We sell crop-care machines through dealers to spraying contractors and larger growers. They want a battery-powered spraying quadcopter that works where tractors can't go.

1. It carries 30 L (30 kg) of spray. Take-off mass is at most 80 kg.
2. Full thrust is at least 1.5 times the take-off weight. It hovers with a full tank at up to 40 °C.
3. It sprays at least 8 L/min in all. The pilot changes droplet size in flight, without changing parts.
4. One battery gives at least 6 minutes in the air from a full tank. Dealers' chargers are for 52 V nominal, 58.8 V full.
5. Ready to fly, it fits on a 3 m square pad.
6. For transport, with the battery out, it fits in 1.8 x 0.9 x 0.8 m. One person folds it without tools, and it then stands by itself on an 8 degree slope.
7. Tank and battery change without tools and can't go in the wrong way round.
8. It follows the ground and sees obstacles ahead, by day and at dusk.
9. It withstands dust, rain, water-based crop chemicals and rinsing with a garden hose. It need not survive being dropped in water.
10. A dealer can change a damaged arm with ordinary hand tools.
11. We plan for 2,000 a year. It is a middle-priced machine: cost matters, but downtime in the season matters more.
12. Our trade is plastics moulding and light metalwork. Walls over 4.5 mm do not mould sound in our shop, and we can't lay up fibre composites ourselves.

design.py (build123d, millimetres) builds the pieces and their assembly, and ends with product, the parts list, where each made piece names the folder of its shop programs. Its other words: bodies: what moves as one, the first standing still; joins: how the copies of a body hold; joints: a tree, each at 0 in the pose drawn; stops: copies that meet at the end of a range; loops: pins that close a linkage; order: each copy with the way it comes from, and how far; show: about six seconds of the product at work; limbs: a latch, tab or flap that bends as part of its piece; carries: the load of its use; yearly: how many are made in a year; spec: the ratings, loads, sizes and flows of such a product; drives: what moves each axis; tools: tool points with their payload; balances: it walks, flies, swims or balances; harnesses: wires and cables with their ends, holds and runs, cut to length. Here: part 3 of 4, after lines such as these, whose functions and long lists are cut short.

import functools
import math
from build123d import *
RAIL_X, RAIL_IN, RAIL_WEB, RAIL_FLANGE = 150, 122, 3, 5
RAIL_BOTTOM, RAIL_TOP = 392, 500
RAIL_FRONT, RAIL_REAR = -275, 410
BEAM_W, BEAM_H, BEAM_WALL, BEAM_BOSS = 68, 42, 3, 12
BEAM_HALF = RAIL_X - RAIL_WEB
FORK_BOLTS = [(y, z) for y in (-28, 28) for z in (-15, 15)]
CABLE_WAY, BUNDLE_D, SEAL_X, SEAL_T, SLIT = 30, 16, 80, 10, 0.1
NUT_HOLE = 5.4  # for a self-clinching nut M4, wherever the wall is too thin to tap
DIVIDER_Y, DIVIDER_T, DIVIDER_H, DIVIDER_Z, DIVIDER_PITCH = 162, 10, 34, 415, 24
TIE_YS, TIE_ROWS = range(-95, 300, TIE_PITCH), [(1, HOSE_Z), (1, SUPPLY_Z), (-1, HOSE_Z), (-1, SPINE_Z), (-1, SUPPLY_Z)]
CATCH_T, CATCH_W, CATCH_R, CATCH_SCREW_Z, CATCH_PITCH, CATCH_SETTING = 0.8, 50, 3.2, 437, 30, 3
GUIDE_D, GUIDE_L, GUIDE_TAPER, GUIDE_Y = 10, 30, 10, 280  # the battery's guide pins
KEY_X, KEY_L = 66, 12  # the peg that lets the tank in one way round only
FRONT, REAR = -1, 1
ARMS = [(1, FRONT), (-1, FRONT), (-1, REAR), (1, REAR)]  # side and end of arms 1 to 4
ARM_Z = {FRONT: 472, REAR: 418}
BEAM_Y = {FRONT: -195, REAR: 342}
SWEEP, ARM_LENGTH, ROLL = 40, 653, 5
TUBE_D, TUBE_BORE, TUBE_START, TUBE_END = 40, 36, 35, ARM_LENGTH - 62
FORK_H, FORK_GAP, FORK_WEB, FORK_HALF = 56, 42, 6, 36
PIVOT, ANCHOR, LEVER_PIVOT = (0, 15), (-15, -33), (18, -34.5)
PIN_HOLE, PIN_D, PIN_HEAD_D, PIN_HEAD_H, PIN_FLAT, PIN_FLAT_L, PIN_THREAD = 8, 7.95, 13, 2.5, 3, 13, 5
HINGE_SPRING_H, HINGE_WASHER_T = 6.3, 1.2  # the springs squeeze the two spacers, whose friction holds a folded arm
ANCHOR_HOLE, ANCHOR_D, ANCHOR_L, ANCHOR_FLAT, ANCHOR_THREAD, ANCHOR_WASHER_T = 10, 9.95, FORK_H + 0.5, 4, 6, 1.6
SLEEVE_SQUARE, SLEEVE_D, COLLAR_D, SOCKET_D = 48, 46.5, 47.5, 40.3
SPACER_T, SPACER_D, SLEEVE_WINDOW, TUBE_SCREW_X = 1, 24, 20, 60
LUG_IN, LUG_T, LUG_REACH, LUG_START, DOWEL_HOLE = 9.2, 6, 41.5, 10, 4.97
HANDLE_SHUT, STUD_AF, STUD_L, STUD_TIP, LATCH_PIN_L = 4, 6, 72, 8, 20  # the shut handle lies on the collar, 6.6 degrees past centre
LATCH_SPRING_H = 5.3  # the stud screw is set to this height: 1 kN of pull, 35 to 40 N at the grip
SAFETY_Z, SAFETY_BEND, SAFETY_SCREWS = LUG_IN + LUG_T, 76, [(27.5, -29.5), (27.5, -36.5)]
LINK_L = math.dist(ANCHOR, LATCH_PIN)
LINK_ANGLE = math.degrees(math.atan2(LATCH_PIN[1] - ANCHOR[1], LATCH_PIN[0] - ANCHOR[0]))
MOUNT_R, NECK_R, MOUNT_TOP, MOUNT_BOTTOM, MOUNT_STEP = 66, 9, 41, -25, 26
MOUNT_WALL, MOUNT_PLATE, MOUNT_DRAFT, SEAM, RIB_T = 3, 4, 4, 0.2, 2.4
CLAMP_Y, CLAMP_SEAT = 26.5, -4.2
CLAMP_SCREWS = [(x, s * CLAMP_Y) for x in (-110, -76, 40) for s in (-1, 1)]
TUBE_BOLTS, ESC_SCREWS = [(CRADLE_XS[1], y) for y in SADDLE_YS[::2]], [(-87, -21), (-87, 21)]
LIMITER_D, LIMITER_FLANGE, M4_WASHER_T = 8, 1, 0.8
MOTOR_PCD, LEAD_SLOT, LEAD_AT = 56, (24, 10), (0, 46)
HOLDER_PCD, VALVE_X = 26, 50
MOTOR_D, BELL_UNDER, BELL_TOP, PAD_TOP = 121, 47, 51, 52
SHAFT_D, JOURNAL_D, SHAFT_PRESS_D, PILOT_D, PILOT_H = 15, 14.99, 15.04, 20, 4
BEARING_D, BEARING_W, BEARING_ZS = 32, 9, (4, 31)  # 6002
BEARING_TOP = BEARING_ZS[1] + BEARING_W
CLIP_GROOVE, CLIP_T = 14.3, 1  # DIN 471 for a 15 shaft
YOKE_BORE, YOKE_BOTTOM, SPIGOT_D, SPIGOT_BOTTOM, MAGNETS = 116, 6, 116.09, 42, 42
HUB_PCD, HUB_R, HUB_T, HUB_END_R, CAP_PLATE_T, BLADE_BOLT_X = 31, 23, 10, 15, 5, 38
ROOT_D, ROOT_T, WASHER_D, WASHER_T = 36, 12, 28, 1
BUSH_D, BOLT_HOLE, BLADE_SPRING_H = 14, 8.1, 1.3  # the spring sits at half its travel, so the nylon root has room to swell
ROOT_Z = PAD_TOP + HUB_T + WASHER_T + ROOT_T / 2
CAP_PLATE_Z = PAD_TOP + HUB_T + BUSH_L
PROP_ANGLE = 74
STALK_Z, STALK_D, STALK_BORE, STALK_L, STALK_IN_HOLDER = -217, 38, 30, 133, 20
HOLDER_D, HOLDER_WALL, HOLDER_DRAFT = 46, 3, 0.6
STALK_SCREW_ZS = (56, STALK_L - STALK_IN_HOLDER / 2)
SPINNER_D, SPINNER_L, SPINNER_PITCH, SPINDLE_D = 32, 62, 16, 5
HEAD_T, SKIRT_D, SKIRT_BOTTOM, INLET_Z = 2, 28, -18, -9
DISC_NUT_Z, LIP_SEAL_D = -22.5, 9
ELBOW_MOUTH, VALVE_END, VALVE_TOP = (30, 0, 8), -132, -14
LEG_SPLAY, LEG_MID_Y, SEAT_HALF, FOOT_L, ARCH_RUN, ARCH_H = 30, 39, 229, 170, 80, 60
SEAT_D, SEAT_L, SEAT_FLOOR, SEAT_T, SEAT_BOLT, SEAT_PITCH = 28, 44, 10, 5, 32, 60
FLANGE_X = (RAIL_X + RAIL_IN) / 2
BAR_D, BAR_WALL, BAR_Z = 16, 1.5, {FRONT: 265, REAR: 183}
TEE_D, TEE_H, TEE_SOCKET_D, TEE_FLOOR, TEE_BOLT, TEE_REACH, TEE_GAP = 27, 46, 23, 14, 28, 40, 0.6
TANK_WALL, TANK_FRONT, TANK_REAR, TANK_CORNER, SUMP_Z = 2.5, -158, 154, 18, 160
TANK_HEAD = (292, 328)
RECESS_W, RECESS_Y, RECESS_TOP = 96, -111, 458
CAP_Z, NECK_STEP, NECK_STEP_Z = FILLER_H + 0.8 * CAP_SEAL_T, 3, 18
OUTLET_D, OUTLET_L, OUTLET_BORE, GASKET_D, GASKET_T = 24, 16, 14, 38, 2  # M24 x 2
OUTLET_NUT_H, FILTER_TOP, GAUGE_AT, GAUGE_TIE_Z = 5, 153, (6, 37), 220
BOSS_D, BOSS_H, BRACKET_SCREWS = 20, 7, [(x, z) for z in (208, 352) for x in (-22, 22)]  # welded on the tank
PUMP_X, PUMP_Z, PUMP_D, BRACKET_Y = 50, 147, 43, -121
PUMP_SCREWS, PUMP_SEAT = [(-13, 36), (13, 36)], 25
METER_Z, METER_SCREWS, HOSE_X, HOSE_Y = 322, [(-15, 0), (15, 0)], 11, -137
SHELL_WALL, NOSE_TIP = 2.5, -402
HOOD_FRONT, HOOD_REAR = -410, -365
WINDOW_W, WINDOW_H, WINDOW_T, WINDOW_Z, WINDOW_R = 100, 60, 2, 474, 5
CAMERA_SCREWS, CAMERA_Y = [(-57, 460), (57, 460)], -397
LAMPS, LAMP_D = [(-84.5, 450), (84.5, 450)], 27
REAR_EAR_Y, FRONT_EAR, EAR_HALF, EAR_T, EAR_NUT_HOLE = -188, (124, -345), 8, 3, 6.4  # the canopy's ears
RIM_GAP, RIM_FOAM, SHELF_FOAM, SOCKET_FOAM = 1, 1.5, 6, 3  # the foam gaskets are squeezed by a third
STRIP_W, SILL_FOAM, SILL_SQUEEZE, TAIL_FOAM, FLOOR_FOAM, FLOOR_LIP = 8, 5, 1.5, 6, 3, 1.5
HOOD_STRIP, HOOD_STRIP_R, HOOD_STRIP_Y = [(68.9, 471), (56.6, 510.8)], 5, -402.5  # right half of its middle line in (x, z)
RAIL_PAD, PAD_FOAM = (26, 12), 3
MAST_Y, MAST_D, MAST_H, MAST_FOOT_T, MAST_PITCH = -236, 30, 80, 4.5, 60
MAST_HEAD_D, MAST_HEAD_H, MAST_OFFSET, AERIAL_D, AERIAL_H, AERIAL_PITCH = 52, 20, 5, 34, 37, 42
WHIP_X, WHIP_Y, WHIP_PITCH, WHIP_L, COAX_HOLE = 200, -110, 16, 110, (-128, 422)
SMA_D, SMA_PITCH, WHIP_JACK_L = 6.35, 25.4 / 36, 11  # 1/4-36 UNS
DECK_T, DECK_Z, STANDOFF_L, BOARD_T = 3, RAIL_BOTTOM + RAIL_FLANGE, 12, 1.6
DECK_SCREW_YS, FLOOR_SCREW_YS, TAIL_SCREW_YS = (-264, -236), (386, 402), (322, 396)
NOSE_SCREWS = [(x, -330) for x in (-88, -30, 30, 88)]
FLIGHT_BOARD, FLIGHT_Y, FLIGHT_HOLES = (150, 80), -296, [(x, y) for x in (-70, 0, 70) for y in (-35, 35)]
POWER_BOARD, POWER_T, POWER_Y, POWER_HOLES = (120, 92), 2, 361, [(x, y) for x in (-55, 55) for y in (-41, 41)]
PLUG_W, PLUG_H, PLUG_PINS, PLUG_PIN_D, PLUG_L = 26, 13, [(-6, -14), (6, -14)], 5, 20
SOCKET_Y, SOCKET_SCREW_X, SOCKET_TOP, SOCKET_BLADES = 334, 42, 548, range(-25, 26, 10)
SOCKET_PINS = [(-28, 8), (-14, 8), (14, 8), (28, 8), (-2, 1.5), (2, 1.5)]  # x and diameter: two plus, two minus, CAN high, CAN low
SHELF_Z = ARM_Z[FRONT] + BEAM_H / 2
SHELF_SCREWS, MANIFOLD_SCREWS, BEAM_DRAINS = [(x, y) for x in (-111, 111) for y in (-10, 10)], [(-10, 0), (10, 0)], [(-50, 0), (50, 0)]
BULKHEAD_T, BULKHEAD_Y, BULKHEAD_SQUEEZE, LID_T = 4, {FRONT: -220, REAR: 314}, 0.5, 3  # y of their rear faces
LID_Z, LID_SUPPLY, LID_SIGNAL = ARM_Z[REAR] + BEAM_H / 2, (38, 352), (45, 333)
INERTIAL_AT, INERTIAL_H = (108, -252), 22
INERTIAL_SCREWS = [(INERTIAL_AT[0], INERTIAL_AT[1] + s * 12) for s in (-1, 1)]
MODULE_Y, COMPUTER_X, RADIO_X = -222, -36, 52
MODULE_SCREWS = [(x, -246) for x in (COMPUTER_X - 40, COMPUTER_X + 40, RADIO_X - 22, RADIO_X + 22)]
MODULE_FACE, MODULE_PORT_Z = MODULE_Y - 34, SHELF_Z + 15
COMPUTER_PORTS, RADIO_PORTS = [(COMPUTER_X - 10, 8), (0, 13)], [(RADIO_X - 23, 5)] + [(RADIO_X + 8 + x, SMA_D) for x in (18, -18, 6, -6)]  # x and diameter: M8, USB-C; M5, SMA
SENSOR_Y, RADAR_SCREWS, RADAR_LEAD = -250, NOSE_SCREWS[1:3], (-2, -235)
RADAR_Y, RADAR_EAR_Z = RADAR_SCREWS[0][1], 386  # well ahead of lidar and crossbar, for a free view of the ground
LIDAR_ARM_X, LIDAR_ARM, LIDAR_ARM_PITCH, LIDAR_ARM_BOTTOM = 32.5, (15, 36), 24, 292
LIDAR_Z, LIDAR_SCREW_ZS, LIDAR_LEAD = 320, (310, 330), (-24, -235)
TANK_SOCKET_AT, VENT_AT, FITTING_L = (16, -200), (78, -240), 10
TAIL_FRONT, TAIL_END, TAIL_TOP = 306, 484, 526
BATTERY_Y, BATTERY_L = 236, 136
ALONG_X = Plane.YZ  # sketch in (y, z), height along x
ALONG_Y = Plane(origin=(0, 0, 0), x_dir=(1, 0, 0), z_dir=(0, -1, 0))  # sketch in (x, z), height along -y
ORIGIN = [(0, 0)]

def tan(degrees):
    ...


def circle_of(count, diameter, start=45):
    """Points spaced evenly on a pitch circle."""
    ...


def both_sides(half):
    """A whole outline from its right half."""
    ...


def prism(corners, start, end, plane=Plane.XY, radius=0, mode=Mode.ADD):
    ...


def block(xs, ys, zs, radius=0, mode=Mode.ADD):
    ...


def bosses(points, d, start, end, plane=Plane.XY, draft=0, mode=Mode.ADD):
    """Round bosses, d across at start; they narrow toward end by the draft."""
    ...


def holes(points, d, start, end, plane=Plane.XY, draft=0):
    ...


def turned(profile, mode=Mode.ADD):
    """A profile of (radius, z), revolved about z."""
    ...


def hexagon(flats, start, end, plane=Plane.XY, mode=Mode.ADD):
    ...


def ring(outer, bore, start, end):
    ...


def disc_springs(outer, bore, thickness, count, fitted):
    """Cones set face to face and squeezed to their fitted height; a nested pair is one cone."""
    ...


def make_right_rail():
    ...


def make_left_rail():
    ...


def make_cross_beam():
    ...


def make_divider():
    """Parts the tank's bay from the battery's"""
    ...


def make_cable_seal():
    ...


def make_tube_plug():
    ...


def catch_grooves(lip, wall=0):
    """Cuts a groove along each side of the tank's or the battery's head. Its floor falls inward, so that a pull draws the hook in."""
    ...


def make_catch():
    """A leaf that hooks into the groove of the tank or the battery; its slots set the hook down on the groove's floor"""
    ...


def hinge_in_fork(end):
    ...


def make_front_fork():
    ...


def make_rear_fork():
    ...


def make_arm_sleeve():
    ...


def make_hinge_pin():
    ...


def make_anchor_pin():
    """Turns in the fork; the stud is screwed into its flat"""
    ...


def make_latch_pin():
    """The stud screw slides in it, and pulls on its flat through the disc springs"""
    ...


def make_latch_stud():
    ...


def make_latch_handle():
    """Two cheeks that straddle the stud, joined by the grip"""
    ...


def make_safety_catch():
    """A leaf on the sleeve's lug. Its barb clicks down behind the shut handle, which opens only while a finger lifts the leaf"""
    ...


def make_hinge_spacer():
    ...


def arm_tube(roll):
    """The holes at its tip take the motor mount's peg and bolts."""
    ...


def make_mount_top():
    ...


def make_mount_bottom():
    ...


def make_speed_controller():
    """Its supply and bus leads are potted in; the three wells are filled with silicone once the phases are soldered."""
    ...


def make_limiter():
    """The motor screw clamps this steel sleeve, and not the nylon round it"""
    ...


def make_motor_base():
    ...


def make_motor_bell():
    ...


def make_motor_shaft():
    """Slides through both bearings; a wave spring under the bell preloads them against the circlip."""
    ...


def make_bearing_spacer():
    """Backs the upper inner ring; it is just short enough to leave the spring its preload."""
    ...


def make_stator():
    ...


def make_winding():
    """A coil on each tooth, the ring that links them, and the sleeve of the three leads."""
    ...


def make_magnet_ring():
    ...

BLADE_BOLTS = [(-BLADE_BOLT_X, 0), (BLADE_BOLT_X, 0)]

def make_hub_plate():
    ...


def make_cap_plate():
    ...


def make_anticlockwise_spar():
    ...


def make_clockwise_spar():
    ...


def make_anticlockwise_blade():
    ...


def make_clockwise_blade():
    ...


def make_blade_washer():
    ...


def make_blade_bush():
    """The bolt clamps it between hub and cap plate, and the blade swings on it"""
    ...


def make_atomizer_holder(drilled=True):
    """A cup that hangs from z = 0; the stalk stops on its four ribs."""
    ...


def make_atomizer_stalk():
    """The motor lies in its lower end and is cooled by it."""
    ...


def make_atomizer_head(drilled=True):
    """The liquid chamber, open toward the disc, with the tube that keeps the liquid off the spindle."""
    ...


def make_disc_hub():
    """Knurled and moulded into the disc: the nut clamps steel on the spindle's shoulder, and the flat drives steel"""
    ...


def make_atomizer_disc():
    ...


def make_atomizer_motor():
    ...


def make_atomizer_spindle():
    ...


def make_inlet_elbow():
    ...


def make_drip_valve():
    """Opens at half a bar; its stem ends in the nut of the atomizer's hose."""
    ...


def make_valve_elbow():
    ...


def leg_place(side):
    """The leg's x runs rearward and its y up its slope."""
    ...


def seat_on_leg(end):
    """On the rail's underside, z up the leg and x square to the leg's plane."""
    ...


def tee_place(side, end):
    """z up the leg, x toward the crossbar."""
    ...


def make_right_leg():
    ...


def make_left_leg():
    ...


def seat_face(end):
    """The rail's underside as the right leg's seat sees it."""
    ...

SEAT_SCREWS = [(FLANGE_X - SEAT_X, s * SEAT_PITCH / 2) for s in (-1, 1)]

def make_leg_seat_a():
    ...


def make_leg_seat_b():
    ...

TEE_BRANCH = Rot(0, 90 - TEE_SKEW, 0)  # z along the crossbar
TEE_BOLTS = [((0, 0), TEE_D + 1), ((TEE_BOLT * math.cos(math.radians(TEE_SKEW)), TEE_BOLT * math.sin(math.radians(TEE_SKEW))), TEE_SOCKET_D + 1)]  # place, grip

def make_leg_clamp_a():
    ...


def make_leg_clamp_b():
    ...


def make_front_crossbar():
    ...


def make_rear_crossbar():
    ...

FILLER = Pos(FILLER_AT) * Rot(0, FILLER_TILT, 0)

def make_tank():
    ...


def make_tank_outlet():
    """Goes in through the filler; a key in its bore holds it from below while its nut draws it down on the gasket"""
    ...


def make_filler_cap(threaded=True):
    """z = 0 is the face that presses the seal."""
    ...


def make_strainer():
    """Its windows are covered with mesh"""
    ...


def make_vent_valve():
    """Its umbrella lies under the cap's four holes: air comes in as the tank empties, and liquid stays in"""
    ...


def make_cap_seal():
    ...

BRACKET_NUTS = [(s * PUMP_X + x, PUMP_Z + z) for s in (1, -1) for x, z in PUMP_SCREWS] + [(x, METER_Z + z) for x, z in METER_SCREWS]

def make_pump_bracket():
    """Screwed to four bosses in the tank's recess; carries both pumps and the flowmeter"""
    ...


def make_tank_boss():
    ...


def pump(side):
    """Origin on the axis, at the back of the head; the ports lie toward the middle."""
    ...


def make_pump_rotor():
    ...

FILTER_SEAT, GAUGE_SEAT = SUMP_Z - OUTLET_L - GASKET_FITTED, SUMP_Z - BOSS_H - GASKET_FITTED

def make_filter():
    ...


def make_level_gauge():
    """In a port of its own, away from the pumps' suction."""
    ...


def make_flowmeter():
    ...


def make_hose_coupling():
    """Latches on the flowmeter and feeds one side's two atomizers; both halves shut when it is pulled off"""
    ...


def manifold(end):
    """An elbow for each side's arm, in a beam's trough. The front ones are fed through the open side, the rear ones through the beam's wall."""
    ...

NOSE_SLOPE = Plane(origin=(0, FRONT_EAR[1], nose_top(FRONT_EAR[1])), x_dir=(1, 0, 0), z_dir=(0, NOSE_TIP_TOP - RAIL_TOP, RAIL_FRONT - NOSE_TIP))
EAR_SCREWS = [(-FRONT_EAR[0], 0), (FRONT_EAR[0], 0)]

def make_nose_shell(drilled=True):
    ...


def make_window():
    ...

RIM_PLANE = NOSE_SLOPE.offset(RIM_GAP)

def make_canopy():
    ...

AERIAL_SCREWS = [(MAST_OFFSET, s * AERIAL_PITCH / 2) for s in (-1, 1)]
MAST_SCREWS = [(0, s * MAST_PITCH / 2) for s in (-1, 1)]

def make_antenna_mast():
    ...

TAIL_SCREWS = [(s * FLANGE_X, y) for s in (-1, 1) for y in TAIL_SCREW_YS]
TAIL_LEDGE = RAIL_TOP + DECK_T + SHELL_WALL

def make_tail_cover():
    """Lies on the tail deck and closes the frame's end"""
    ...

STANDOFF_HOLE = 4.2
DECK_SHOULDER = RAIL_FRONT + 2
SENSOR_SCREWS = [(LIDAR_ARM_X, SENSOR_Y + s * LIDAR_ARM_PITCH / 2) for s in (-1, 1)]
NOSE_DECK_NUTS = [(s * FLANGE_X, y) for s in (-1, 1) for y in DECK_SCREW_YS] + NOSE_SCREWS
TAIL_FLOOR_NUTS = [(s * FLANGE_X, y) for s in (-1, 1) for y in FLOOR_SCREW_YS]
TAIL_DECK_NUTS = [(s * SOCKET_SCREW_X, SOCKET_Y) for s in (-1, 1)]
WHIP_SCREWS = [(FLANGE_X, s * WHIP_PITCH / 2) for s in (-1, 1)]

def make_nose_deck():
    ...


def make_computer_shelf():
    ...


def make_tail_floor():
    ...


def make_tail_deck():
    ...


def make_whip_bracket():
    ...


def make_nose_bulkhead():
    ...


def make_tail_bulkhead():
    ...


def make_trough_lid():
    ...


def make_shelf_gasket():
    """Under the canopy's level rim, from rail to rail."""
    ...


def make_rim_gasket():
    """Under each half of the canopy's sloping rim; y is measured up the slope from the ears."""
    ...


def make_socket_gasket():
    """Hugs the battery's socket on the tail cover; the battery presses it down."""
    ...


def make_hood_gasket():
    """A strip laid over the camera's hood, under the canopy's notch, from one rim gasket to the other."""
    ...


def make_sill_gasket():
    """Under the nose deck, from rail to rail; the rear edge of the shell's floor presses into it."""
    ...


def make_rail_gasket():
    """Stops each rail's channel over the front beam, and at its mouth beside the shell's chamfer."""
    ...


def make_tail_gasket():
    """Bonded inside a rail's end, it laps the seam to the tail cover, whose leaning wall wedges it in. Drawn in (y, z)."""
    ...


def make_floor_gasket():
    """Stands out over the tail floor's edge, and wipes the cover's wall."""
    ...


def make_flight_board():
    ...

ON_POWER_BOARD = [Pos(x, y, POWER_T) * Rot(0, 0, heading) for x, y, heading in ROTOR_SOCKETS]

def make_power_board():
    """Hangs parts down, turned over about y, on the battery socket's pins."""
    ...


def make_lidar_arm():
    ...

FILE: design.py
# Bought units

def make_battery():
    """Behind the tank. A hole and a slot find the guide pins before its floating contacts reach the socket's blades"""
    ys = (BATTERY_Y - BATTERY_L / 2, BATTERY_Y + BATTERY_L / 2)
    with BuildPart() as pack:
        block((-110, 110), ys, (250, RAIL_TOP), 12)
        block((1 - RAIL_IN, RAIL_IN - 1), (ys[0] + 20, ys[1] - 20), (RAIL_BOTTOM, RAIL_TOP), 5)
        block((-TANK_HEAD[0] / 2, TANK_HEAD[0] / 2), ys, (RAIL_TOP, 574), 16)
        fillet(pack.edges().group_by(Axis.Z)[-1], 10)
        block((-50, 50), (ys[1] - 20, SOCKET_Y + 22), (TAIL_TOP + 2, 562), 8)
        block((-34, 34), (SOCKET_Y - 14, SOCKET_Y + 14), (TAIL_TOP, TAIL_TOP + 9), mode=Mode.SUBTRACT)
        for x in SOCKET_BLADES:
            funnel = both_sides([(2.5, TAIL_TOP + 9), (1, TAIL_TOP + 12), (1, SOCKET_TOP + 1)])
            prism([(x + across, z) for across, z in funnel], -SOCKET_Y - 10, 10 - SOCKET_Y, ALONG_Y, mode=Mode.SUBTRACT)
        for x, slot in ((FLANGE_X, 0.2), (-FLANGE_X, 3)):
            with BuildSketch(Plane(origin=(x, GUIDE_Y, RAIL_TOP))):
                SlotOverall(GUIDE_D + slot + 0.01, GUIDE_D + 0.2)
            extrude(amount=GUIDE_L + 1, mode=Mode.SUBTRACT)
        prism([(-75, 570), (-62, 610, 12), (62, 610, 12), (75, 570), (60, 570), (52, 598, 6), (-52, 598, 6), (-60, 570)], -BATTERY_Y - 13, 13 - BATTERY_Y, ALONG_Y)
        catch_grooves(1.5)
        bosses([(0, ys[1] - 24)], 16, 574, 576)  # the switch
        for x in range(-80, 81, 20):
            block((x - 4, x + 4), (ys[1] - 3, ys[1]), (270, 380), mode=Mode.SUBTRACT)
    return pack.part


def make_battery_socket():
    deck = RAIL_TOP + DECK_T
    with BuildPart() as socket:
        block((-48, 48), (-13, 13), (deck, deck + 5), 4)
        block((-33, 33), (-13, 13), (deck, TAIL_TOP + 8), 4)
        chamfer(socket.edges().group_by(Axis.Z)[-1], 2)
        for x in SOCKET_BLADES:
            prism([(x + across, z) for across, z in both_sides([(1, TAIL_TOP + 8), (1, SOCKET_TOP - 2), (0.3, SOCKET_TOP)])], -9, 9, ALONG_Y)
        for x, d in SOCKET_PINS:
            bosses([(x, 0)], d, deck - STANDOFF_L - POWER_T - 2, deck)
        holes([(-SOCKET_SCREW_X, 0), (SOCKET_SCREW_X, 0)], 4.5, deck, deck + 5)
    return socket.part


def make_guide_pin():
    with BuildPart() as pin:
        turned([(0, -RAIL_FLANGE), (2.5, -RAIL_FLANGE), (2.5, 0), (GUIDE_D / 2, 0), (GUIDE_D / 2, GUIDE_L - GUIDE_TAPER), (2.3, GUIDE_L), (0, GUIDE_L)])
        hexagon(3, GUIDE_L - 5, GUIDE_L, mode=Mode.SUBTRACT)
    return pin.part


def make_tank_key():
    with BuildPart() as peg:
        hexagon(12, 0, KEY_L)
        bosses(ORIGIN, 4, -DIVIDER_T, 0)
    return peg.part


def make_rotor_socket():
    """Its mouth looks along y, at the board's edge."""
    with BuildPart() as socket:
        prism(both_sides([(PLUG_W / 2, 0), (PLUG_W / 2, PLUG_H, 4)]), 0, PLUG_L, ALONG_Y)
        holes([(x, PLUG_H / 2) for x, _ in PLUG_PINS], 7, 0, 11, ALONG_Y)
        bosses(PLUG_PINS, PLUG_PIN_D, -POWER_T - 1.5, 0)
    return socket.part


def make_rotor_plug():
    with BuildPart() as plug:
        prism(both_sides([(PLUG_W / 2, 0, 1), (PLUG_W / 2, PLUG_H, 4)]), -PLUG_L, 0, ALONG_Y)
        bosses([(x, PLUG_H / 2) for x, _ in PLUG_PINS], 7, 0, 10, ALONG_Y)
    return plug.part


def make_inertial_unit():
    """Its sensors ride on a damped mass inside the case."""
    (x, y), bottom = INERTIAL_AT, DECK_Z + DECK_T
    with BuildPart() as case:
        block((x - 18, x + 18), (y - 18, y + 18), (bottom, bottom + INERTIAL_H), 4)
        holes(INERTIAL_SCREWS, 4, bottom, bottom + 8)
    return case.part


def make_stereo_camera():
    lenses = [(-26, WINDOW_Z), (26, WINDOW_Z)]
    with BuildPart() as camera:
        prism(both_sides([(46, 452), (46, 494)]), -CAMERA_Y - 24, -CAMERA_Y, ALONG_Y, 6)
        prism(both_sides([(62, 454), (62, 466)]), -CAMERA_Y - 2, -CAMERA_Y, ALONG_Y, 3)
        bosses(lenses, 24, -CAMERA_Y, -HOOD_FRONT - 3, ALONG_Y)
        holes(lenses, 18, -HOOD_FRONT - 3, -HOOD_FRONT - 5, ALONG_Y, draft=50)
        block((-4.2, 4.2), (CAMERA_Y + 17, CAMERA_Y + 24), (WINDOW_Z + 6.7, WINDOW_Z + 9.3), mode=Mode.SUBTRACT)  # USB-C
        holes(CAMERA_SCREWS, 3.4, -CAMERA_Y - 2, -CAMERA_Y, ALONG_Y)
    return camera.part


def make_lamp():
    with BuildPart() as lamp:
        turned([(0, -20), (8, -20), (8, 0), (LAMP_D / 2, 0), (LAMP_D / 2, 3), (9, 6, 8), (0, 7)])
    return lamp.part


def module(x, width, height, screws, ports):
    """A sealed, finned case on the shelf"""
    bottom = SHELF_Z + DECK_T
    with BuildPart() as case:
        block((x - width / 2, x + width / 2), (MODULE_FACE + 4, MODULE_Y + 34), (bottom, bottom + height), 3)
        for port_x, d in ports:
            bosses([(port_x, MODULE_PORT_Z)], d, -MODULE_FACE - 5, -MODULE_FACE, ALONG_Y)
            holes([(port_x, MODULE_PORT_Z)], min(d - 2, 4), -MODULE_FACE - 3, -MODULE_FACE, ALONG_Y)
        for fin in range(8 - width // 2, width // 2 - 7, 7):
            block((x + fin - 2, x + fin + 2), (MODULE_Y - 34, MODULE_Y + 34), (bottom + height - 7, bottom + height), mode=Mode.SUBTRACT)
        holes(screws, 4, bottom, bottom + 8)
    return case.part


def make_height_radar():
    """Hangs on two of the nose shell's screws; one window looks down and one ahead."""
    with BuildPart() as radar:
        prism(both_sides([(14, 351, 4), (24, 368, 8), (24, RAIL_BOTTOM)]), -RADAR_Y - 22, 22 - RADAR_Y, ALONG_Y)
        prism(both_sides([(17, 366), (17, 388)]), 22 - RADAR_Y, 24 - RADAR_Y, ALONG_Y, 3)
        block((-11, 11), (RADAR_Y - 18, RADAR_Y + 18), (350, 351), 3)
        block((-35, 35), (RADAR_Y - 5, RADAR_Y + 5), (RADAR_EAR_Z, RAIL_BOTTOM), 4)
        bosses(RADAR_SCREWS, 8, RAIL_BOTTOM, DECK_Z - 3.05)
        holes(RADAR_SCREWS, 4.5, RADAR_EAR_Z, DECK_Z)
    return radar.part


def make_lidar():
    side = LIDAR_ARM_X - LIDAR_ARM[0] / 2
    with BuildPart() as lidar:
        prism(both_sides([(side, -28), (side, 28)]), -20, 22, ALONG_Y, 16)
        bosses([(-10, 0), (10, 0)], 17, 22, 26, ALONG_Y)
        holes([(-10, 0), (10, 0)], 13, 24, 26, ALONG_Y)
        holes([(0, z - LIDAR_Z) for z in LIDAR_SCREW_ZS], 4, side - 8, side, ALONG_X)
    return lidar.part


def make_satellite_antenna():
    with BuildPart() as antenna:
        turned([(0, -6), (3, -6), (3, 0), (MAST_HEAD_D / 2, 0), (MAST_HEAD_D / 2, 3), (AERIAL_D / 2 + 0.5, 3), (AERIAL_D / 2, AERIAL_H, 2), (0, AERIAL_H)])
        holes(circle_of(2, AERIAL_PITCH, 90), 3.4, 0, 3)
    return antenna.part


def make_whip_antenna():
    with BuildPart() as whip:
        turned([(0, WHIP_JACK_L), (SMA_D / 2, WHIP_JACK_L), (SMA_D / 2, 0), (8, 0), (7, -24, 2), (2.8, -27), (1.8, -WHIP_L, 1), (0, -WHIP_L)])
    return whip.part


def panel_fitting(length):
    """A socket or breather with an M12 thread."""
    with BuildPart() as fitting:
        bosses(ORIGIN, 12, -FITTING_L, 0)
        hexagon(15, 0, 3)
        bosses(ORIGIN, 13, 3, length)
    return fitting.part


def grommet(wall, lip=16):
    with BuildPart() as piece:
        turned([(4.2, -1.5), (6, -1.5), (lip / 2, -0.8), (lip / 2, 0), (6, 0), (6, wall), (8, wall), (8, wall + 1.5), (4.2, wall + 1.5)])
    return piece.part


def make_tie_mount():
    with BuildPart() as mount:
        block((-9, 9), (-9, 9), (0, 1.5), 2)
        block((-4, 4), (-5, 5), (1.5, 5))
        block((-4, 4), (-3, 3), (1.5, 3.5), mode=Mode.SUBTRACT)
    return mount.part


HEADS = {"ISO4762": {3: (5.5, 3), 4: (7, 4), 5: (8.5, 5), 6: (10, 6)}, "TAPPING": {2.9: (5.5, 2.4)},
         "ISO7380": {3: (5.7, 1.65), 4: (7.6, 2.2), 5: (9.5, 2.75), 6: (10.5, 3.3), 8: (14, 4.4)}}


@functools.cache
def screw(name):
    standard, size = name.split()
    d, length = map(float, size.lstrip("M").split("x"))
    across, high = HEADS[standard][d]
    crown = [(across / 2, high)] if standard == "ISO4762" else [(across / 2, high / 4), (across / 4, high)]
    with BuildPart() as piece:
        turned([(0, -length), (d / 2, -length), (d / 2, 0), (across / 2, 0), *crown, (0, high)])
        hexagon(0.55 * d, high / 2, high, mode=Mode.SUBTRACT)
    return piece.part


def nut(d, flats, height):
    with BuildPart() as piece:
        hexagon(flats, 0, height)
        holes(ORIGIN, d, 0, height)
    return piece.part


def press_nut(body, shank, shank_length):
    """An M4 nut whose shank is pressed into a wall."""
    with BuildPart() as piece:
        turned([(2, -shank_length), (shank / 2, -shank_length), (shank / 2, 0), (body / 2, 0), (body / 2, 2), (2, 2)])
    return piece.part


def make_dowel():
    with BuildPart() as dowel:
        bosses(ORIGIN, 5, 0, 10)
    return dowel.part


def make_spindle_seal():
    with BuildPart() as seal:
        turned([(SPINDLE_D / 2, 0), (3, 0), (3.3, 1.3), (3.8, 1.3), (3.8, 0), (LIP_SEAL_D / 2, 0), (LIP_SEAL_D / 2, HEAD_T), (2.8, HEAD_T), (SPINDLE_D / 2, 0.5)])
    return seal.part


def make_circlip():
    with BuildPart() as clip:
        add(ring(18.8, CLIP_GROOVE, 0, CLIP_T))
        block((0, 12), (-1, 1), (0, CLIP_T), mode=Mode.SUBTRACT)
    return clip.part


# Where each copy stands

HERE, OVER = Pos(), Rot(180, 0, 0)
SIDES = (1, -1)
UP, DOWN, AHEAD, ASTERN = (0, 0, 1), (0, 0, -1), (0, -1, 0), (0, 1, 0)


def facing(point, way):
    """A place at point whose z looks along way: a screw's head, a nut."""
    return Plane(origin=point, z_dir=way).location


def on(frames, *places):
    return [frame * place for frame in frames for place in places]


def level(points, z, way=UP):
    return [facing((x, y, z), way) for x, y in points]


def upright(frames, point, *places):
    """The left hinges are the right ones turned over, but their pins still go in from above."""
    return [Plane(origin=(frame * Pos(point)).position, x_dir=Plane(frame * Rot(0, 0, LINK_ANGLE)).x_dir, z_dir=UP).location * place for frame in frames for place in places]


FORKS = [Pos(0, 0, ARM_Z[end]) * Rot(0, 90 - 90 * side, 0) * Pos(RAIL_X, BEAM_Y[end]) for side, end in ARMS]
HINGES = [place * hinge_in_fork(end) for place, (_, end) in zip(FORKS, ARMS)]
BEAMS = {FRONT: Pos(0, BEAM_Y[FRONT], ARM_Z[FRONT]) * Rot(0, 0, 180), REAR: Pos(0, BEAM_Y[REAR], ARM_Z[REAR]) * OVER}
LINKS = on(HINGES, Pos(ANCHOR) * Rot(0, 0, LINK_ANGLE))
PODS = [hinge * Pos(ARM_LENGTH, 0) * Rot(90 - 90 * side + side * end * ROLL, 0, 0) for hinge, (side, end) in zip(HINGES, ARMS)]
MOTORS = on(PODS, Pos(0, 0, MOUNT_TOP))
HUBS = [motor * Rot(0, 0, side * end * PROP_ANGLE) for motor, (side, end) in zip(MOTORS, ARMS)]
ROOTS = [Rot(0, 0, turn) * Pos(BLADE_BOLT_X, 0, ROOT_Z) for turn in (0, 180)]
STALKS = on(PODS, Pos(0, 0, STALK_Z))
SEATS = [Pos(0, LEG_MID_Y) * Rot(0, 0, turn) * Pos(0, -LEG_MID_Y) * leg_place(1) * seat_on_leg(end) for end in BAR_Z for turn in (0, 180)]
SEAT_BOLT_R = (SEAT_D - 1) / 2 + (SEAT_L - SEAT_BOLT + 3) * tan(1)  # on the socket's draft
TEES = [tee_place(side, end) for side in SIDES for end in BAR_Z]
CATCHES = [Pos(side * (RAIL_X + CATCH_T / 2), y) * Rot(0, 0, 90 - 90 * side) for side in SIDES for y in (0, BATTERY_Y)]  # the thumbs spread them as the fingers lift
MASTS = [Pos(side * FLANGE_X, MAST_Y, RAIL_TOP) * Rot(0, 0, 90 - 90 * side) for side in SIDES]
WHIPS = [Pos(0, WHIP_Y, RAIL_BOTTOM - DECK_T) * Rot(0, 0, 90 - 90 * side) for side in SIDES]
PUMPS = [Pos(side * PUMP_X, BRACKET_Y, PUMP_Z) for side in SIDES]
METER, CAP = Pos(0, BRACKET_Y, METER_Z), FILLER * Pos(0, 0, CAP_Z)
FLIGHT = Pos(0, FLIGHT_Y, DECK_Z + STANDOFF_L)
POWER = Pos(0, POWER_Y, RAIL_TOP + DECK_T - STANDOFF_L) * Rot(0, 180, 0)

PLACES = {
    "Cross beam": list(BEAMS.values()),
    "Divider": [Pos(0, DIVIDER_Y, DIVIDER_Z)],
    "Divider screw": [facing((side * RAIL_X, DIVIDER_Y, DIVIDER_Z + s * DIVIDER_PITCH / 2), (side, 0, 0)) for side in SIDES for s in SIDES],
    "Tank key": [facing((KEY_X, DIVIDER_Y - DIVIDER_T / 2, DIVIDER_Z), AHEAD)],
    "Guide pin": level([(side * FLANGE_X, GUIDE_Y) for side in SIDES], RAIL_TOP),
    "Cable seal": [BEAMS[end] * ALONG_X.offset(side * end * SEAL_X - SEAL_T / 2).location for side, end in ARMS],
    "Front manifold": [BEAMS[FRONT]],
    "Rear manifold": [BEAMS[REAR]],
    "Manifold screw": on(BEAMS.values(), *level(MANIFOLD_SCREWS, BEAM_H / 2)),
    "Tie mount": [Plane(origin=(side * BEAM_HALF, y, z), x_dir=UP, z_dir=(-side, 0, 0)).location for side, z in TIE_ROWS for y in TIE_YS],
    "Grommet": level([LIDAR_LEAD, RADAR_LEAD], DECK_Z) + [facing((side * BEAM_HALF, *COAX_HOLE), (side, 0, 0)) for side in SIDES],
    "Mast grommet": on(MASTS, Pos(0, 0, -RAIL_FLANGE)),
    "Catch": CATCHES,
    "Catch screw": on(CATCHES, *[facing((CATCH_T / 2, s * CATCH_PITCH / 2, CATCH_SCREW_Z), (1, 0, 0)) for s in SIDES]),
    "Catch nut": on(CATCHES, *[facing((-CATCH_T / 2 - RAIL_WEB, s * CATCH_PITCH / 2, CATCH_SCREW_Z), (-1, 0, 0)) for s in SIDES]),
    "Front fork": FORKS[:2],
    "Rear fork": FORKS[2:],
    "Fork bolt": on(FORKS, *[facing((FORK_WEB, y, z), (1, 0, 0)) for y, z in FORK_BOLTS]),
    "Arm sleeve": HINGES,
    "Anticlockwise tube": HINGES[1::2],
    "Clockwise tube": HINGES[0::2],
    "Tube screw": on(HINGES, *[facing((TUBE_SCREW_X, 0, s * SLEEVE_D / 2), (0, 0, s)) for s in SIDES]),
    "Tube plug": on(HINGES, ALONG_X.offset(TUBE_END - 3 * SEAL_T).location),
    "Hinge spacer": upright(HINGES, PIVOT, Pos(0, 0, FORK_GAP / 2 - SPACER_T), Pos(0, 0, -FORK_GAP / 2)),
    "Hinge pin": upright(HINGES, PIVOT, Pos(0, 0, FORK_H / 2)),
    "Hinge spring": upright(HINGES, PIVOT, OVER * Pos(0, 0, FORK_H / 2)),
    "Hinge washer": upright(HINGES, PIVOT, OVER * Pos(0, 0, FORK_H / 2 + HINGE_SPRING_H)),
    "Hinge screw": upright(HINGES, PIVOT, OVER * Pos(0, 0, FORK_H / 2 + HINGE_SPRING_H + HINGE_WASHER_T)),
    "Anchor pin": upright(HINGES, ANCHOR, Pos(0, 0, FORK_H / 2)),
    "Anchor washer": upright(HINGES, ANCHOR, OVER * Pos(0, 0, ANCHOR_L - FORK_H / 2)),
    "Anchor screw": upright(HINGES, ANCHOR, OVER * Pos(0, 0, ANCHOR_L - FORK_H / 2 + ANCHOR_WASHER_T)),
    "Latch handle": on(HINGES, Pos(LEVER_PIVOT) * Rot(0, 0, HANDLE_SHUT)),
    "Handle dowel": upright(HINGES, LEVER_PIVOT, *[turn * Pos(0, 0, LUG_IN + LUG_T - 10) for turn in (HERE, OVER)]),
    "Latch stud": on(LINKS, ALONG_X.offset(ANCHOR_FLAT).location),
    "Latch pin": on(LINKS, Pos(LINK_L, 0)),

    "Latch spring": on(LINKS, facing((LINK_L + PIN_FLAT, 0, 0), (1, 0, 0))),
    "Stud screw": on(LINKS, facing((LINK_L + PIN_FLAT + LATCH_SPRING_H, 0, 0), (1, 0, 0))),
    "Stud nut": on(LINKS, facing((ANCHOR_FLAT + STUD_L, 0, 0), (1, 0, 0))),
    "Safety catch": HINGES,
    "Safety screw": on(HINGES, *level(SAFETY_SCREWS, SAFETY_Z + CATCH_T)),
    "Mount top": PODS,
    "Mount bottom": PODS,
    "Mount insert": on(PODS, *level(CLAMP_SCREWS, SEAM, DOWN)),
    "Mount washer": on(PODS, *level(CLAMP_SCREWS, CLAMP_SEAT, DOWN), *level(TUBE_BOLTS, MOUNT_BOTTOM, DOWN)),
    "Mount screw": on(PODS, *level(CLAMP_SCREWS, CLAMP_SEAT - M4_WASHER_T, DOWN)),
    "Tube bolt": on(PODS, *level(TUBE_BOLTS, MOUNT_BOTTOM - M4_WASHER_T, DOWN)),
    "Speed controller": PODS,
    "Controller screw": on(PODS, *level(ESC_SCREWS, MOUNT_STEP - MOUNT_PLATE, DOWN)),
    "Limiter": on(PODS, *level(circle_of(4, MOTOR_PCD), MOUNT_TOP - MOUNT_PLATE)),
    "Motor screw": on(PODS, *level(circle_of(4, MOTOR_PCD), MOUNT_TOP - MOUNT_PLATE - LIMITER_FLANGE, DOWN)),
    "Motor base": MOTORS,
    "Stator": MOTORS,
    "Winding": MOTORS,
    "Bearing outer ring": on(MOTORS, *[Pos(0, 0, z) for z in BEARING_ZS]),
    "Bearing inner ring": on(MOTORS, *[Pos(0, 0, z) for z in BEARING_ZS]),
    "Circlip": on(MOTORS, Pos(0, 0, BEARING_ZS[0] - CLIP_T)),
    "Bearing spring": on(MOTORS, Pos(0, 0, BEARING_TOP)),
    "Bearing spacer": on(MOTORS, Pos(0, 0, BEARING_ZS[0] + BEARING_W)),
    "Motor shaft": HUBS,
    "Motor bell": HUBS,
    "Magnet ring": HUBS,
    "Hub plate": on(HUBS, Pos(0, 0, PAD_TOP)),
    "Hub screw": on(HUBS, *level(circle_of(4, HUB_PCD), PAD_TOP + HUB_T)),
    "Anticlockwise blade": on(HUBS[1::2], *ROOTS),
    "Clockwise blade": on(HUBS[0::2], *ROOTS),
    "Anticlockwise spar": on(HUBS[1::2], *ROOTS),
    "Clockwise spar": on(HUBS[0::2], *ROOTS),
    "Blade washer": on(HUBS, *[root * Pos(0, 0, z) for z in (-ROOT_T / 2 - WASHER_T, ROOT_T / 2) for root in ROOTS]),
    "Blade bush": on(HUBS, *level(BLADE_BOLTS, PAD_TOP + HUB_T)),
    "Blade spring": on(HUBS, *level(BLADE_BOLTS, CAP_PLATE_Z - BLADE_SPRING_H)),
    "Cap plate": on(HUBS, Pos(0, 0, CAP_PLATE_Z)),
    "Blade bolt": on(HUBS, *level(BLADE_BOLTS, CAP_PLATE_Z + CAP_PLATE_T)),
    "Atomizer holder": on(PODS, Pos(0, 0, MOUNT_BOTTOM)),
    "Holder screw": on(PODS, *level(circle_of(4, HOLDER_PCD), MOUNT_BOTTOM + MOUNT_WALL)),
    "Atomizer stalk": STALKS,
    "Stalk screw": on(STALKS, *[facing((0, s * r, z), (0, s, 0)) for s in SIDES
                                for z, r in zip(STALK_SCREW_ZS, (STALK_D / 2, HOLDER_D / 2 - (STALK_IN_HOLDER / 2 - 2) * tan(HOLDER_DRAFT)))]),
    "Atomizer motor": STALKS,
    "Atomizer spindle": STALKS,
    "Spindle seal": STALKS,
    "Atomizer head": STALKS,
    "Head screw": on(STALKS, *level(circle_of(2, SPINNER_PITCH, 90), -HEAD_T, DOWN)),
    "Atomizer disc": STALKS,
    "Disc hub": STALKS,
    "Disc nut": on(STALKS, facing((0, 0, DISC_NUT_Z), DOWN)),
    "Inlet elbow": STALKS,
    "Drip valve": on(PODS, Pos(VALVE_X, 0)),
    "Valve elbow": on(PODS, Pos(VALVE_X, 0)),
    "Valve gasket": on(PODS, Pos(VALVE_X, 0, VALVE_TOP)),
    "Right leg": [leg_place(1)],
    "Left leg": [leg_place(-1)],
    "Leg seat A": SEATS[:2],
    "Leg seat B": SEATS[2:],
    "Seat screw": on([seat * seat_face(end).location for seat, end in zip(SEATS, (FRONT, FRONT, REAR, REAR))], *level(SEAT_SCREWS, -SEAT_T, DOWN)),
    "Leg clamp A": TEES,
    "Leg clamp B": TEES,
    "Leg bolt": on(SEATS, facing((SEAT_BOLT_R, 0, -SEAT_BOLT), (1, 0, 0))) + on(TEES, facing((0, TEE_BOLTS[0][1] / 2, 0), ASTERN)),
    "Leg nut": on(SEATS, facing((-SEAT_BOLT_R, 0, -SEAT_BOLT), (-1, 0, 0))) + on(TEES, facing((0, -TEE_BOLTS[0][1] / 2, 0), AHEAD)),
    "Front crossbar": [Plane(origin=(0, TEES[0].position.Y, BAR_Z[FRONT]), x_dir=(1, 0, 0), z_dir=Plane(TEES[0]).y_dir).location],
    "Rear crossbar": [Plane(origin=(0, TEES[1].position.Y, BAR_Z[REAR]), x_dir=(1, 0, 0), z_dir=Plane(TEES[1]).y_dir).location],
    "Crossbar bolt": on(TEES, TEE_BRANCH * facing((0, TEE_BOLTS[1][1] / 2, TEE_BOLT), ASTERN)),
    "Crossbar nut": on(TEES, TEE_BRANCH * facing((0, -TEE_BOLTS[1][1] / 2, TEE_BOLT), AHEAD)),
    "Filler cap": [CAP],
    "Cap seal": [CAP],
    "Vent valve": [CAP],
    "Outlet gasket": [Pos(0, 0, SUMP_Z + TANK_WALL)],
    "Strainer": [FILLER],
    "Outlet nut": level(ORIGIN, SUMP_Z, DOWN),
    "Filter gasket": [Pos(0, 0, FILTER_SEAT)],
    "Gauge boss": level([GAUGE_AT], SUMP_Z, DOWN),
    "Gauge gasket": level([GAUGE_AT], GAUGE_SEAT),
    "Level gauge": [Pos(GAUGE_AT)],
    "Tank boss": [facing((x, RECESS_Y, z), AHEAD) for x, z in BRACKET_SCREWS],
    "Pump bracket": [ALONG_Y.offset(-BRACKET_Y - DECK_T).location],
    "Bracket screw": [facing((x, BRACKET_Y, z), AHEAD) for x, z in BRACKET_SCREWS],
    "Hose coupling": [Pos(side * HOSE_X, HOSE_Y, METER_Z) for side in SIDES],
    "Right pump": PUMPS[:1],
    "Left pump": PUMPS[1:],
    "Pump rotor": PUMPS,
    "Flowmeter": [METER],
    "Pump screw": on(PUMPS, *[facing((x, -PUMP_SEAT, z), AHEAD) for x, z in PUMP_SCREWS]) + [METER * facing((x, -PUMP_SEAT, z), AHEAD) for x, z in METER_SCREWS],
    "Pump nut": [facing((x, BRACKET_Y + DECK_T, z), ASTERN) for x, z in BRACKET_NUTS],
    "Deck nut": level(NOSE_DECK_NUTS, DECK_Z + DECK_T),
    "Floor nut": level(TAIL_FLOOR_NUTS, DECK_Z + DECK_T),
    "Deck screw": level([(side * FLANGE_X, y) for y in DECK_SCREW_YS + FLOOR_SCREW_YS for side in SIDES], RAIL_BOTTOM, DOWN),
    "Standoff": on([FLIGHT], *level(FLIGHT_HOLES, -STANDOFF_L)) + on([POWER], *level(POWER_HOLES, -STANDOFF_L)),
    "Flight board": [FLIGHT],
    "Power board": [POWER],
    "Board screw": on([FLIGHT], *level(FLIGHT_HOLES, BOARD_T)) + on([POWER], *level(POWER_HOLES, POWER_T)),
    "Battery socket": [Pos(0, SOCKET_Y)],
    "Rotor socket": on([POWER], *ON_POWER_BOARD),
    "Rotor plug": on([POWER], *ON_POWER_BOARD),
    "Nose bulkhead": [ALONG_Y.offset(-BULKHEAD_Y[FRONT]).location],
    "Tail bulkhead": [ALONG_Y.offset(-BULKHEAD_Y[REAR]).location],
    "Trough lid": [Pos(0, 0, LID_Z)],
    "Rim gasket": on([NOSE_SLOPE.location], HERE, Pos(0, 0, RIM_FOAM) * Rot(0, 180, 0)),
    "Socket gasket": [Pos(0, SOCKET_Y, TAIL_TOP)],
    "Hood gasket": [Pos(0, HOOD_STRIP_Y)],
    "Sill gasket": [Pos(0, RAIL_FRONT - SILL_SQUEEZE, DECK_Z - SILL_FOAM)],
    "Rail gasket": on([Pos(0, BEAM_Y[FRONT], SHELF_Z), Pos(0, DECK_SHOULDER, DECK_Z) * ALONG_Y.location], *[Pos(side * (BEAM_HALF - RAIL_PAD[0] / 2), 0) for side in SIDES]),
    "Tail gasket": [Pos(side * (BEAM_HALF - TAIL_FOAM / 2), RAIL_REAR) * ALONG_X.location for side in SIDES],
    "Floor gasket": [Pos(0, 0, DECK_Z + DECK_T)],
    "Socket screw": level(TAIL_DECK_NUTS, RAIL_TOP + DECK_T + 5),
    "Socket nut": level(TAIL_DECK_NUTS, RAIL_TOP, DOWN),
    "Tail screw": level(TAIL_SCREWS, TAIL_LEDGE),
    "Shelf screw": level([(x, BEAM_Y[FRONT] + y) for x, y in SHELF_SCREWS], SHELF_Z + DECK_T),
    "Shelf nut": on([BEAMS[FRONT]], *level(SHELF_SCREWS, BEAM_H / 2 - BEAM_WALL, DOWN)),
    "Module screw": level(MODULE_SCREWS, SHELF_Z, DOWN),
    "Sensor screw": level(SENSOR_SCREWS, DECK_Z + DECK_T) + level(INERTIAL_SCREWS, DECK_Z, DOWN),
    "Lidar arm": [Pos(LIDAR_ARM_X, SENSOR_Y)],
    "Lidar": [Pos(0, SENSOR_Y, LIDAR_Z)],
    "Lidar screw": [facing((LIDAR_ARM_X + LIDAR_ARM[0] / 2, SENSOR_Y, z), (1, 0, 0)) for z in LIDAR_SCREW_ZS],
    "Tank socket": [facing((*TANK_SOCKET_AT, DECK_Z), DOWN)],
    "Breather": [facing((*VENT_AT, DECK_Z), DOWN)],
    "Panel nut": level([TANK_SOCKET_AT, VENT_AT], DECK_Z + DECK_T),
    "Nose screw": level(NOSE_SCREWS[::3], DECK_Z - 3, DOWN),
    "Radar screw": level(RADAR_SCREWS, RADAR_EAR_Z, DOWN),
    "Window": [Pos(0, HOOD_FRONT + WINDOW_T, WINDOW_Z) * ALONG_Y.location],
    "Camera screw": [facing((x, CAMERA_Y + 2, z), ASTERN) for x, z in CAMERA_SCREWS],
    "Lamp": [facing((x, NOSE_TIP, z), AHEAD) for x, z in LAMPS],
    "Lamp nut": [facing((x, NOSE_TIP + SHELL_WALL, z), ASTERN) for x, z in LAMPS],
    "Canopy screw": level([(side * FLANGE_X, REAR_EAR_Y) for side in SIDES], RAIL_TOP + EAR_T) + on([RIM_PLANE.location], *level(EAR_SCREWS, EAR_T)),
    "Canopy nut": on([NOSE_SLOPE.location], *level(EAR_SCREWS, -SHELL_WALL, DOWN)),
    "Antenna mast": MASTS,
    "Mast screw": on(MASTS, *level(MAST_SCREWS, MAST_FOOT_T)),
    "Satellite antenna": on(MASTS, Pos(MAST_OFFSET, 0, MAST_H)),
    "Antenna screw": on(MASTS, *level(AERIAL_SCREWS, MAST_H + 3)),
    "Whip bracket": WHIPS,
    "Whip screw": on(WHIPS, *level(WHIP_SCREWS, 0, DOWN)),
    "Whip antenna": on(WHIPS, Pos(WHIP_X, 0)),
    "Whip nut": on(WHIPS, Pos(WHIP_X, 0, DECK_T)),
}

SCREWS = {
    "Fork bolt": "ISO4762 M6x25", "Divider screw": "ISO7380 M4x12", "Manifold screw": "ISO7380 M4x10", "Catch screw": "ISO7380 M4x6",
    "Tube screw": "ISO7380 M3x5", "Hinge screw": "ISO7380 M5x12", "Anchor screw": "ISO7380 M6x12", "Stud screw": "ISO4762 M4x25",
    "Mount screw": "ISO4762 M4x12", "Controller screw": "ISO7380 M4x10", "Motor screw": "ISO4762 M5x16", "Hub screw": "ISO4762 M4x20",
    "Holder screw": "TAPPING 2.9x13", "Stalk screw": "ISO7380 M3x8", "Antenna screw": "TAPPING 2.9x13", "Whip screw": "ISO7380 M4x8",
    "Seat screw": "ISO4762 M5x10", "Leg bolt": "ISO4762 M4x35", "Crossbar bolt": "ISO4762 M4x30", "Pump screw": "ISO4762 M4x30",
    "Deck screw": "ISO7380 M4x10", "Board screw": "ISO7380 M3x8", "Socket screw": "ISO7380 M4x10", "Tail screw": "ISO7380 M4x10",
    "Shelf screw": "ISO7380 M4x8", "Module screw": "ISO7380 M4x8", "Sensor screw": "ISO7380 M4x10", "Lidar screw": "ISO7380 M4x20",
    "Nose screw": "ISO7380 M4x8", "Camera screw": "TAPPING 2.9x9.5", "Canopy screw": "ISO7380 M4x8", "Mast screw": "ISO7380 M4x10",
    "Safety screw": "ISO7380 M3x6", "Tube bolt": "ISO4762 M4x60", "Bracket screw": "ISO7380 M5x8", "Radar screw": "ISO7380 M4x16",
}
CLINCHED = {"Shelf nut": "Cross beam", "Deck nut": "Nose deck", "Floor nut": "Tail floor", "Socket nut": "Tail deck", "Pump nut": "Pump bracket"}


def placed(name, shape=None):
    shape = shape or screw(SCREWS[name])
    return [place * shape for place in PLACES.get(name, [HERE])]


if __name__ == "__main__":
    assembly = Compound(children=[
        *placed("Right rail", make_right_rail()),  # Right rail
        *placed("Left rail", make_left_rail()),  # Left rail
        *placed("Cross beam", make_cross_beam()),  # Cross beam
        *placed("Divider", make_divider()),  # Divider
        *placed("Cable seal", make_cable_seal()),  # Cable seal
        *placed("Tube plug", make_tube_plug()),  # Tube plug
        *placed("Catch", make_catch()),  # Catch
        *placed("Front fork", make_front_fork()),  # Front fork
        *placed("Rear fork", make_rear_fork()),  # Rear fork
        *placed("Arm sleeve", make_arm_sleeve()),  # Arm sleeve
        *placed("Hinge spacer", make_hinge_spacer()),  # Hinge spacer
        *placed("Hinge pin", make_hinge_pin()),  # Hinge pin
        *placed("Anchor pin", make_anchor_pin()),  # Anchor pin
        *placed("Latch pin", make_latch_pin()),  # Latch pin
        *placed("Latch stud", make_latch_stud()),  # Latch stud
        *placed("Latch handle", make_latch_handle()),  # Latch handle
        *placed("Safety catch", make_safety_catch()),  # Safety catch
        *placed("Mount top", make_mount_top()),  # Mount top
        *placed("Mount bottom", make_mount_bottom()),  # Mount bottom
        *placed("Motor base", make_motor_base()),  # Motor base
        *placed("Motor bell", make_motor_bell()),  # Motor bell
        *placed("Motor shaft", make_motor_shaft()),  # Motor shaft
        *placed("Bearing spacer", make_bearing_spacer()),  # Bearing spacer
        *placed("Hub plate", make_hub_plate()),  # Hub plate
        *placed("Cap plate", make_cap_plate()),  # Cap plate
        *placed("Blade bush", make_blade_bush()),  # Blade bush
        *placed("Anticlockwise blade", make_anticlockwise_blade()),  # Anticlockwise blade
        *placed("Clockwise blade", make_clockwise_blade()),  # Clockwise blade
        *placed("Anticlockwise spar", make_anticlockwise_spar()),  # Anticlockwise spar
        *placed("Clockwise spar", make_clockwise_spar()),  # Clockwise spar
        *placed("Atomizer holder", make_atomizer_holder()),  # Atomizer holder
        *placed("Atomizer stalk", make_atomizer_stalk()),  # Atomizer stalk
        *placed("Atomizer head", make_atomizer_head()),  # Atomizer head
        *placed("Atomizer disc", make_atomizer_disc()),  # Atomizer disc
        *placed("Disc hub", make_disc_hub()),  # Disc hub
        *placed("Right leg", make_right_leg()),  # Right leg
        *placed("Left leg", make_left_leg()),  # Left leg
        *placed("Leg seat A", make_leg_seat_a()),  # Leg seat A
        *placed("Leg seat B", make_leg_seat_b()),  # Leg seat B
        *placed("Leg clamp A", make_leg_clamp_a()),  # Leg clamp A
        *placed("Leg clamp B", make_leg_clamp_b()),  # Leg clamp B
        *placed("Front crossbar", make_front_crossbar()),  # Front crossbar
        *placed("Rear crossbar", make_rear_crossbar()),  # Rear crossbar
        *placed("Tank", make_tank()),  # Tank
        *placed("Filler cap", make_filler_cap()),  # Filler cap
        *placed("Cap seal", make_cap_seal()),  # Cap seal
        *placed("Pump bracket", make_pump_bracket()),  # Pump bracket
        *placed("Nose shell", make_nose_shell()),  # Nose shell
        *placed("Canopy", make_canopy()),  # Canopy
        *placed("Window", make_window()),  # Window
        *placed("Antenna mast", make_antenna_mast()),  # Antenna mast
        *placed("Tail cover", make_tail_cover()),  # Tail cover
        *placed("Nose deck", make_nose_deck()),  # Nose deck
        *placed("Computer shelf", make_computer_shelf()),  # Computer shelf
        *placed("Tail floor", make_tail_floor()),  # Tail floor
        *placed("Tail deck", make_tail_deck()),  # Tail deck
        *placed("Nose bulkhead", make_nose_bulkhead()),  # Nose bulkhead
        *placed("Tail bulkhead", make_tail_bulkhead()),  # Tail bulkhead
        *placed("Trough lid", make_trough_lid()),  # Trough lid
        *placed("Shelf gasket", make_shelf_gasket()),  # Shelf gasket
        *placed("Rim gasket", make_rim_gasket()),  # Rim gasket
        *placed("Socket gasket", make_socket_gasket()),  # Socket gasket
        *placed("Hood gasket", make_hood_gasket()),  # Hood gasket
        *placed("Sill gasket", make_sill_gasket()),  # Sill gasket
        *placed("Rail gasket", make_rail_gasket()),  # Rail gasket
        *placed("Tail gasket", make_tail_gasket()),  # Tail gasket
        *placed("Floor gasket", make_floor_gasket()),  # Floor gasket
        *placed("Whip bracket", make_whip_bracket()),  # Whip bracket
        *placed("Lidar arm", make_lidar_arm()),  # Lidar arm
        *placed("Flight board", make_flight_board()),  # Flight board
        *placed("Power board", make_power_board()),  # Power board
        *placed("Anticlockwise tube", arm_tube(ROLL)),  # Anticlockwise tube
        *placed("Clockwise tube", arm_tube(-ROLL)),  # Clockwise tube
        *placed("Speed controller", make_speed_controller()),  # Speed controller
        *placed("Stator", make_stator()),  # Stator
        *placed("Winding", make_winding()),  # Winding
        *placed("Magnet ring", make_magnet_ring()),  # Magnet ring
        *placed("Bearing outer ring", ring(BEARING_D, 21, 0, BEARING_W)),  # Bearing outer ring
        *placed("Bearing inner ring", ring(20.4, SHAFT_D, 0, BEARING_W)),  # Bearing inner ring
        *placed("Circlip", make_circlip()),  # Circlip
        *placed("Blade washer", make_blade_washer()),  # Blade washer
        *placed("Blade spring", disc_springs(WASHER_D, BUSH_D + 0.2, 0.8, 1, BLADE_SPRING_H)),  # Blade spring
        *placed("Latch spring", disc_springs(12, 4.2, 1.2, 4, LATCH_SPRING_H)),  # Latch spring
        *placed("Hinge spring", disc_springs(18, 8.2, 2, 3, HINGE_SPRING_H)),  # Hinge spring
        *placed("Bearing spring", ring(20, SHAFT_D + 0.4, 0, SPIGOT_BOTTOM - BEARING_TOP)),  # Bearing spring
        *placed("Hinge washer", ring(15, 5.3, 0, HINGE_WASHER_T)),  # Hinge washer
        *placed("Mount washer", ring(9, 4.3, 0, M4_WASHER_T)),  # Mount washer
        *placed("Limiter", make_limiter()),  # Limiter
        *placed("Handle dowel", make_dowel()),  # Handle dowel
        *placed("Mount insert", ring(5, 4, -8, 0)),  # Mount insert
        *placed("Atomizer motor", make_atomizer_motor()),  # Atomizer motor
        *placed("Atomizer spindle", make_atomizer_spindle()),  # Atomizer spindle
        *placed("Spindle seal", make_spindle_seal()),  # Spindle seal
        *placed("Disc nut", nut(4, 7, 5)),  # Disc nut
        *placed("Stud nut", nut(4, 7, 2)),  # Stud nut
        *placed("Anchor washer", ring(12, 6.4, 0, ANCHOR_WASHER_T)),  # Anchor washer
        *placed("Blade bolt", screw("ISO7380 M8x30")),  # Blade bolt
        *placed("Head screw", screw("ISO4762 M3x8")),  # Head screw
        *placed("Vent valve", make_vent_valve()),  # Vent valve
        *placed("Whip nut", nut(SMA_D, 8, 2)),  # Whip nut
        *placed("Panel nut", nut(12, 18, 6)),  # Panel nut
        *placed("Canopy nut", press_nut(8.7, EAR_NUT_HOLE, 1.5)),  # Canopy nut
        *placed("Catch nut", press_nut(7.9, NUT_HOLE, 0.9)),  # Catch nut
        *placed("Shelf nut", press_nut(7.9, NUT_HOLE, 0.9)),  # Shelf nut
        *placed("Deck nut", press_nut(7.9, NUT_HOLE, 0.9)),  # Deck nut
        *placed("Floor nut", press_nut(7.9, NUT_HOLE, 0.9)),  # Floor nut
        *placed("Socket nut", press_nut(7.9, NUT_HOLE, 0.9)),  # Socket nut
        *placed("Pump nut", press_nut(7.9, NUT_HOLE, 0.9)),  # Pump nut
        *placed("Inlet elbow", make_inlet_elbow()),  # Inlet elbow
        *placed("Drip valve", make_drip_valve()),  # Drip valve
        *placed("Valve elbow", make_valve_elbow()),  # Valve elbow
        *placed("Valve gasket", ring(11.8, 6, 0, GASKET_T)),  # Valve gasket
        *placed("Front manifold", manifold(FRONT)),  # Front manifold
        *placed("Rear manifold", manifold(REAR)),  # Rear manifold
        *placed("Leg nut", nut(4, 7, 5)),  # Leg nut
        *placed("Crossbar nut", nut(4, 7, 5)),  # Crossbar nut
        *placed("Tank outlet", make_tank_outlet()),  # Tank outlet
        *placed("Outlet gasket", ring(GASKET_D, OUTLET_D + 0.2, 0, GASKET_T)),  # Outlet gasket
        *placed("Outlet nut", nut(OUTLET_D, 36, OUTLET_NUT_H)),  # Outlet nut
        *placed("Filter gasket", ring(OUTLET_D - 0.2, 16, 0, GASKET_T)),  # Filter gasket
        *placed("Gauge boss", ring(BOSS_D, 10, 0, BOSS_H)),  # Gauge boss
        *placed("Gauge gasket", ring(18, 10.2, 0, GASKET_T)),  # Gauge gasket
        *placed("Tank boss", make_tank_boss()),  # Tank boss
        *placed("Tank key", make_tank_key()),  # Tank key
        *placed("Strainer", make_strainer()),  # Strainer
        *placed("Hose coupling", make_hose_coupling()),  # Hose coupling
        *placed("Filter", make_filter()),  # Filter
        *placed("Level gauge", make_level_gauge()),  # Level gauge
        *placed("Right pump", pump(1)),  # Right pump
        *placed("Left pump", pump(-1)),  # Left pump
        *placed("Pump rotor", make_pump_rotor()),  # Pump rotor
        *placed("Flowmeter", make_flowmeter()),  # Flowmeter
        *placed("Breather", panel_fitting(18)),  # Breather
        *placed("Tank socket", panel_fitting(12)),  # Tank socket
        *placed("Battery", make_battery()),  # Battery
        *placed("Battery socket", make_battery_socket()),  # Battery socket
        *placed("Guide pin", make_guide_pin()),  # Guide pin
        *placed("Rotor socket", make_rotor_socket()),  # Rotor socket
        *placed("Rotor plug", make_rotor_plug()),  # Rotor plug
        *placed("Inertial unit", make_inertial_unit()),  # Inertial unit
        *placed("Standoff", ring(STANDOFF_HOLE, 3, 0, STANDOFF_L)),  # Standoff
        *placed("Vision computer", module(COMPUTER_X, 100, 36, MODULE_SCREWS[:2], COMPUTER_PORTS)),  # Vision computer
        *placed("Radio unit", module(RADIO_X, 68, 30, MODULE_SCREWS[2:], RADIO_PORTS)),  # Radio unit
        *placed("Stereo camera", make_stereo_camera()),  # Stereo camera
        *placed("Lamp", make_lamp()),  # Lamp
        *placed("Lamp nut", nut(16, 24, 8)),  # Lamp nut
        *placed("Height radar", make_height_radar()),  # Height radar
        *placed("Lidar", make_lidar()),  # Lidar
        *placed("Satellite antenna", make_satellite_antenna()),  # Satellite antenna
        *placed("Whip antenna", make_whip_antenna()),  # Whip antenna
        *placed("Tie mount", make_tie_mount()),  # Tie mount
        *placed("Grommet", grommet(DECK_T)),  # Grommet
        *placed("Mast grommet", grommet(RAIL_FLANGE, lip=13.4)),  # Mast grommet
        *placed("Fork bolt"),  # Fork bolt
        *placed("Divider screw"),  # Divider screw
        *placed("Manifold screw"),  # Manifold screw
        *placed("Catch screw"),  # Catch screw
        *placed("Tube screw"),  # Tube screw
        *placed("Hinge screw"),  # Hinge screw
        *placed("Anchor screw"),  # Anchor screw
        *placed("Stud screw"),  # Stud screw
        *placed("Mount screw"),  # Mount screw
        *placed("Controller screw"),  # Controller screw
        *placed("Motor screw"),  # Motor screw
        *placed("Hub screw"),  # Hub screw
        *placed("Holder screw"),  # Holder screw
        *placed("Stalk screw"),  # Stalk screw
        *placed("Antenna screw"),  # Antenna screw
        *placed("Whip screw"),  # Whip screw
        *placed("Seat screw"),  # Seat screw
        *placed("Leg bolt"),  # Leg bolt
        *placed("Crossbar bolt"),  # Crossbar bolt
        *placed("Pump screw"),  # Pump screw
        *placed("Deck screw"),  # Deck screw
        *placed("Board screw"),  # Board screw
        *placed("Socket screw"),  # Socket screw
        *placed("Tail screw"),  # Tail screw
        *placed("Shelf screw"),  # Shelf screw
        *placed("Module screw"),  # Module screw
        *placed("Sensor screw"),  # Sensor screw
        *placed("Lidar screw"),  # Lidar screw
        *placed("Nose screw"),  # Nose screw
        *placed("Camera screw"),  # Camera screw
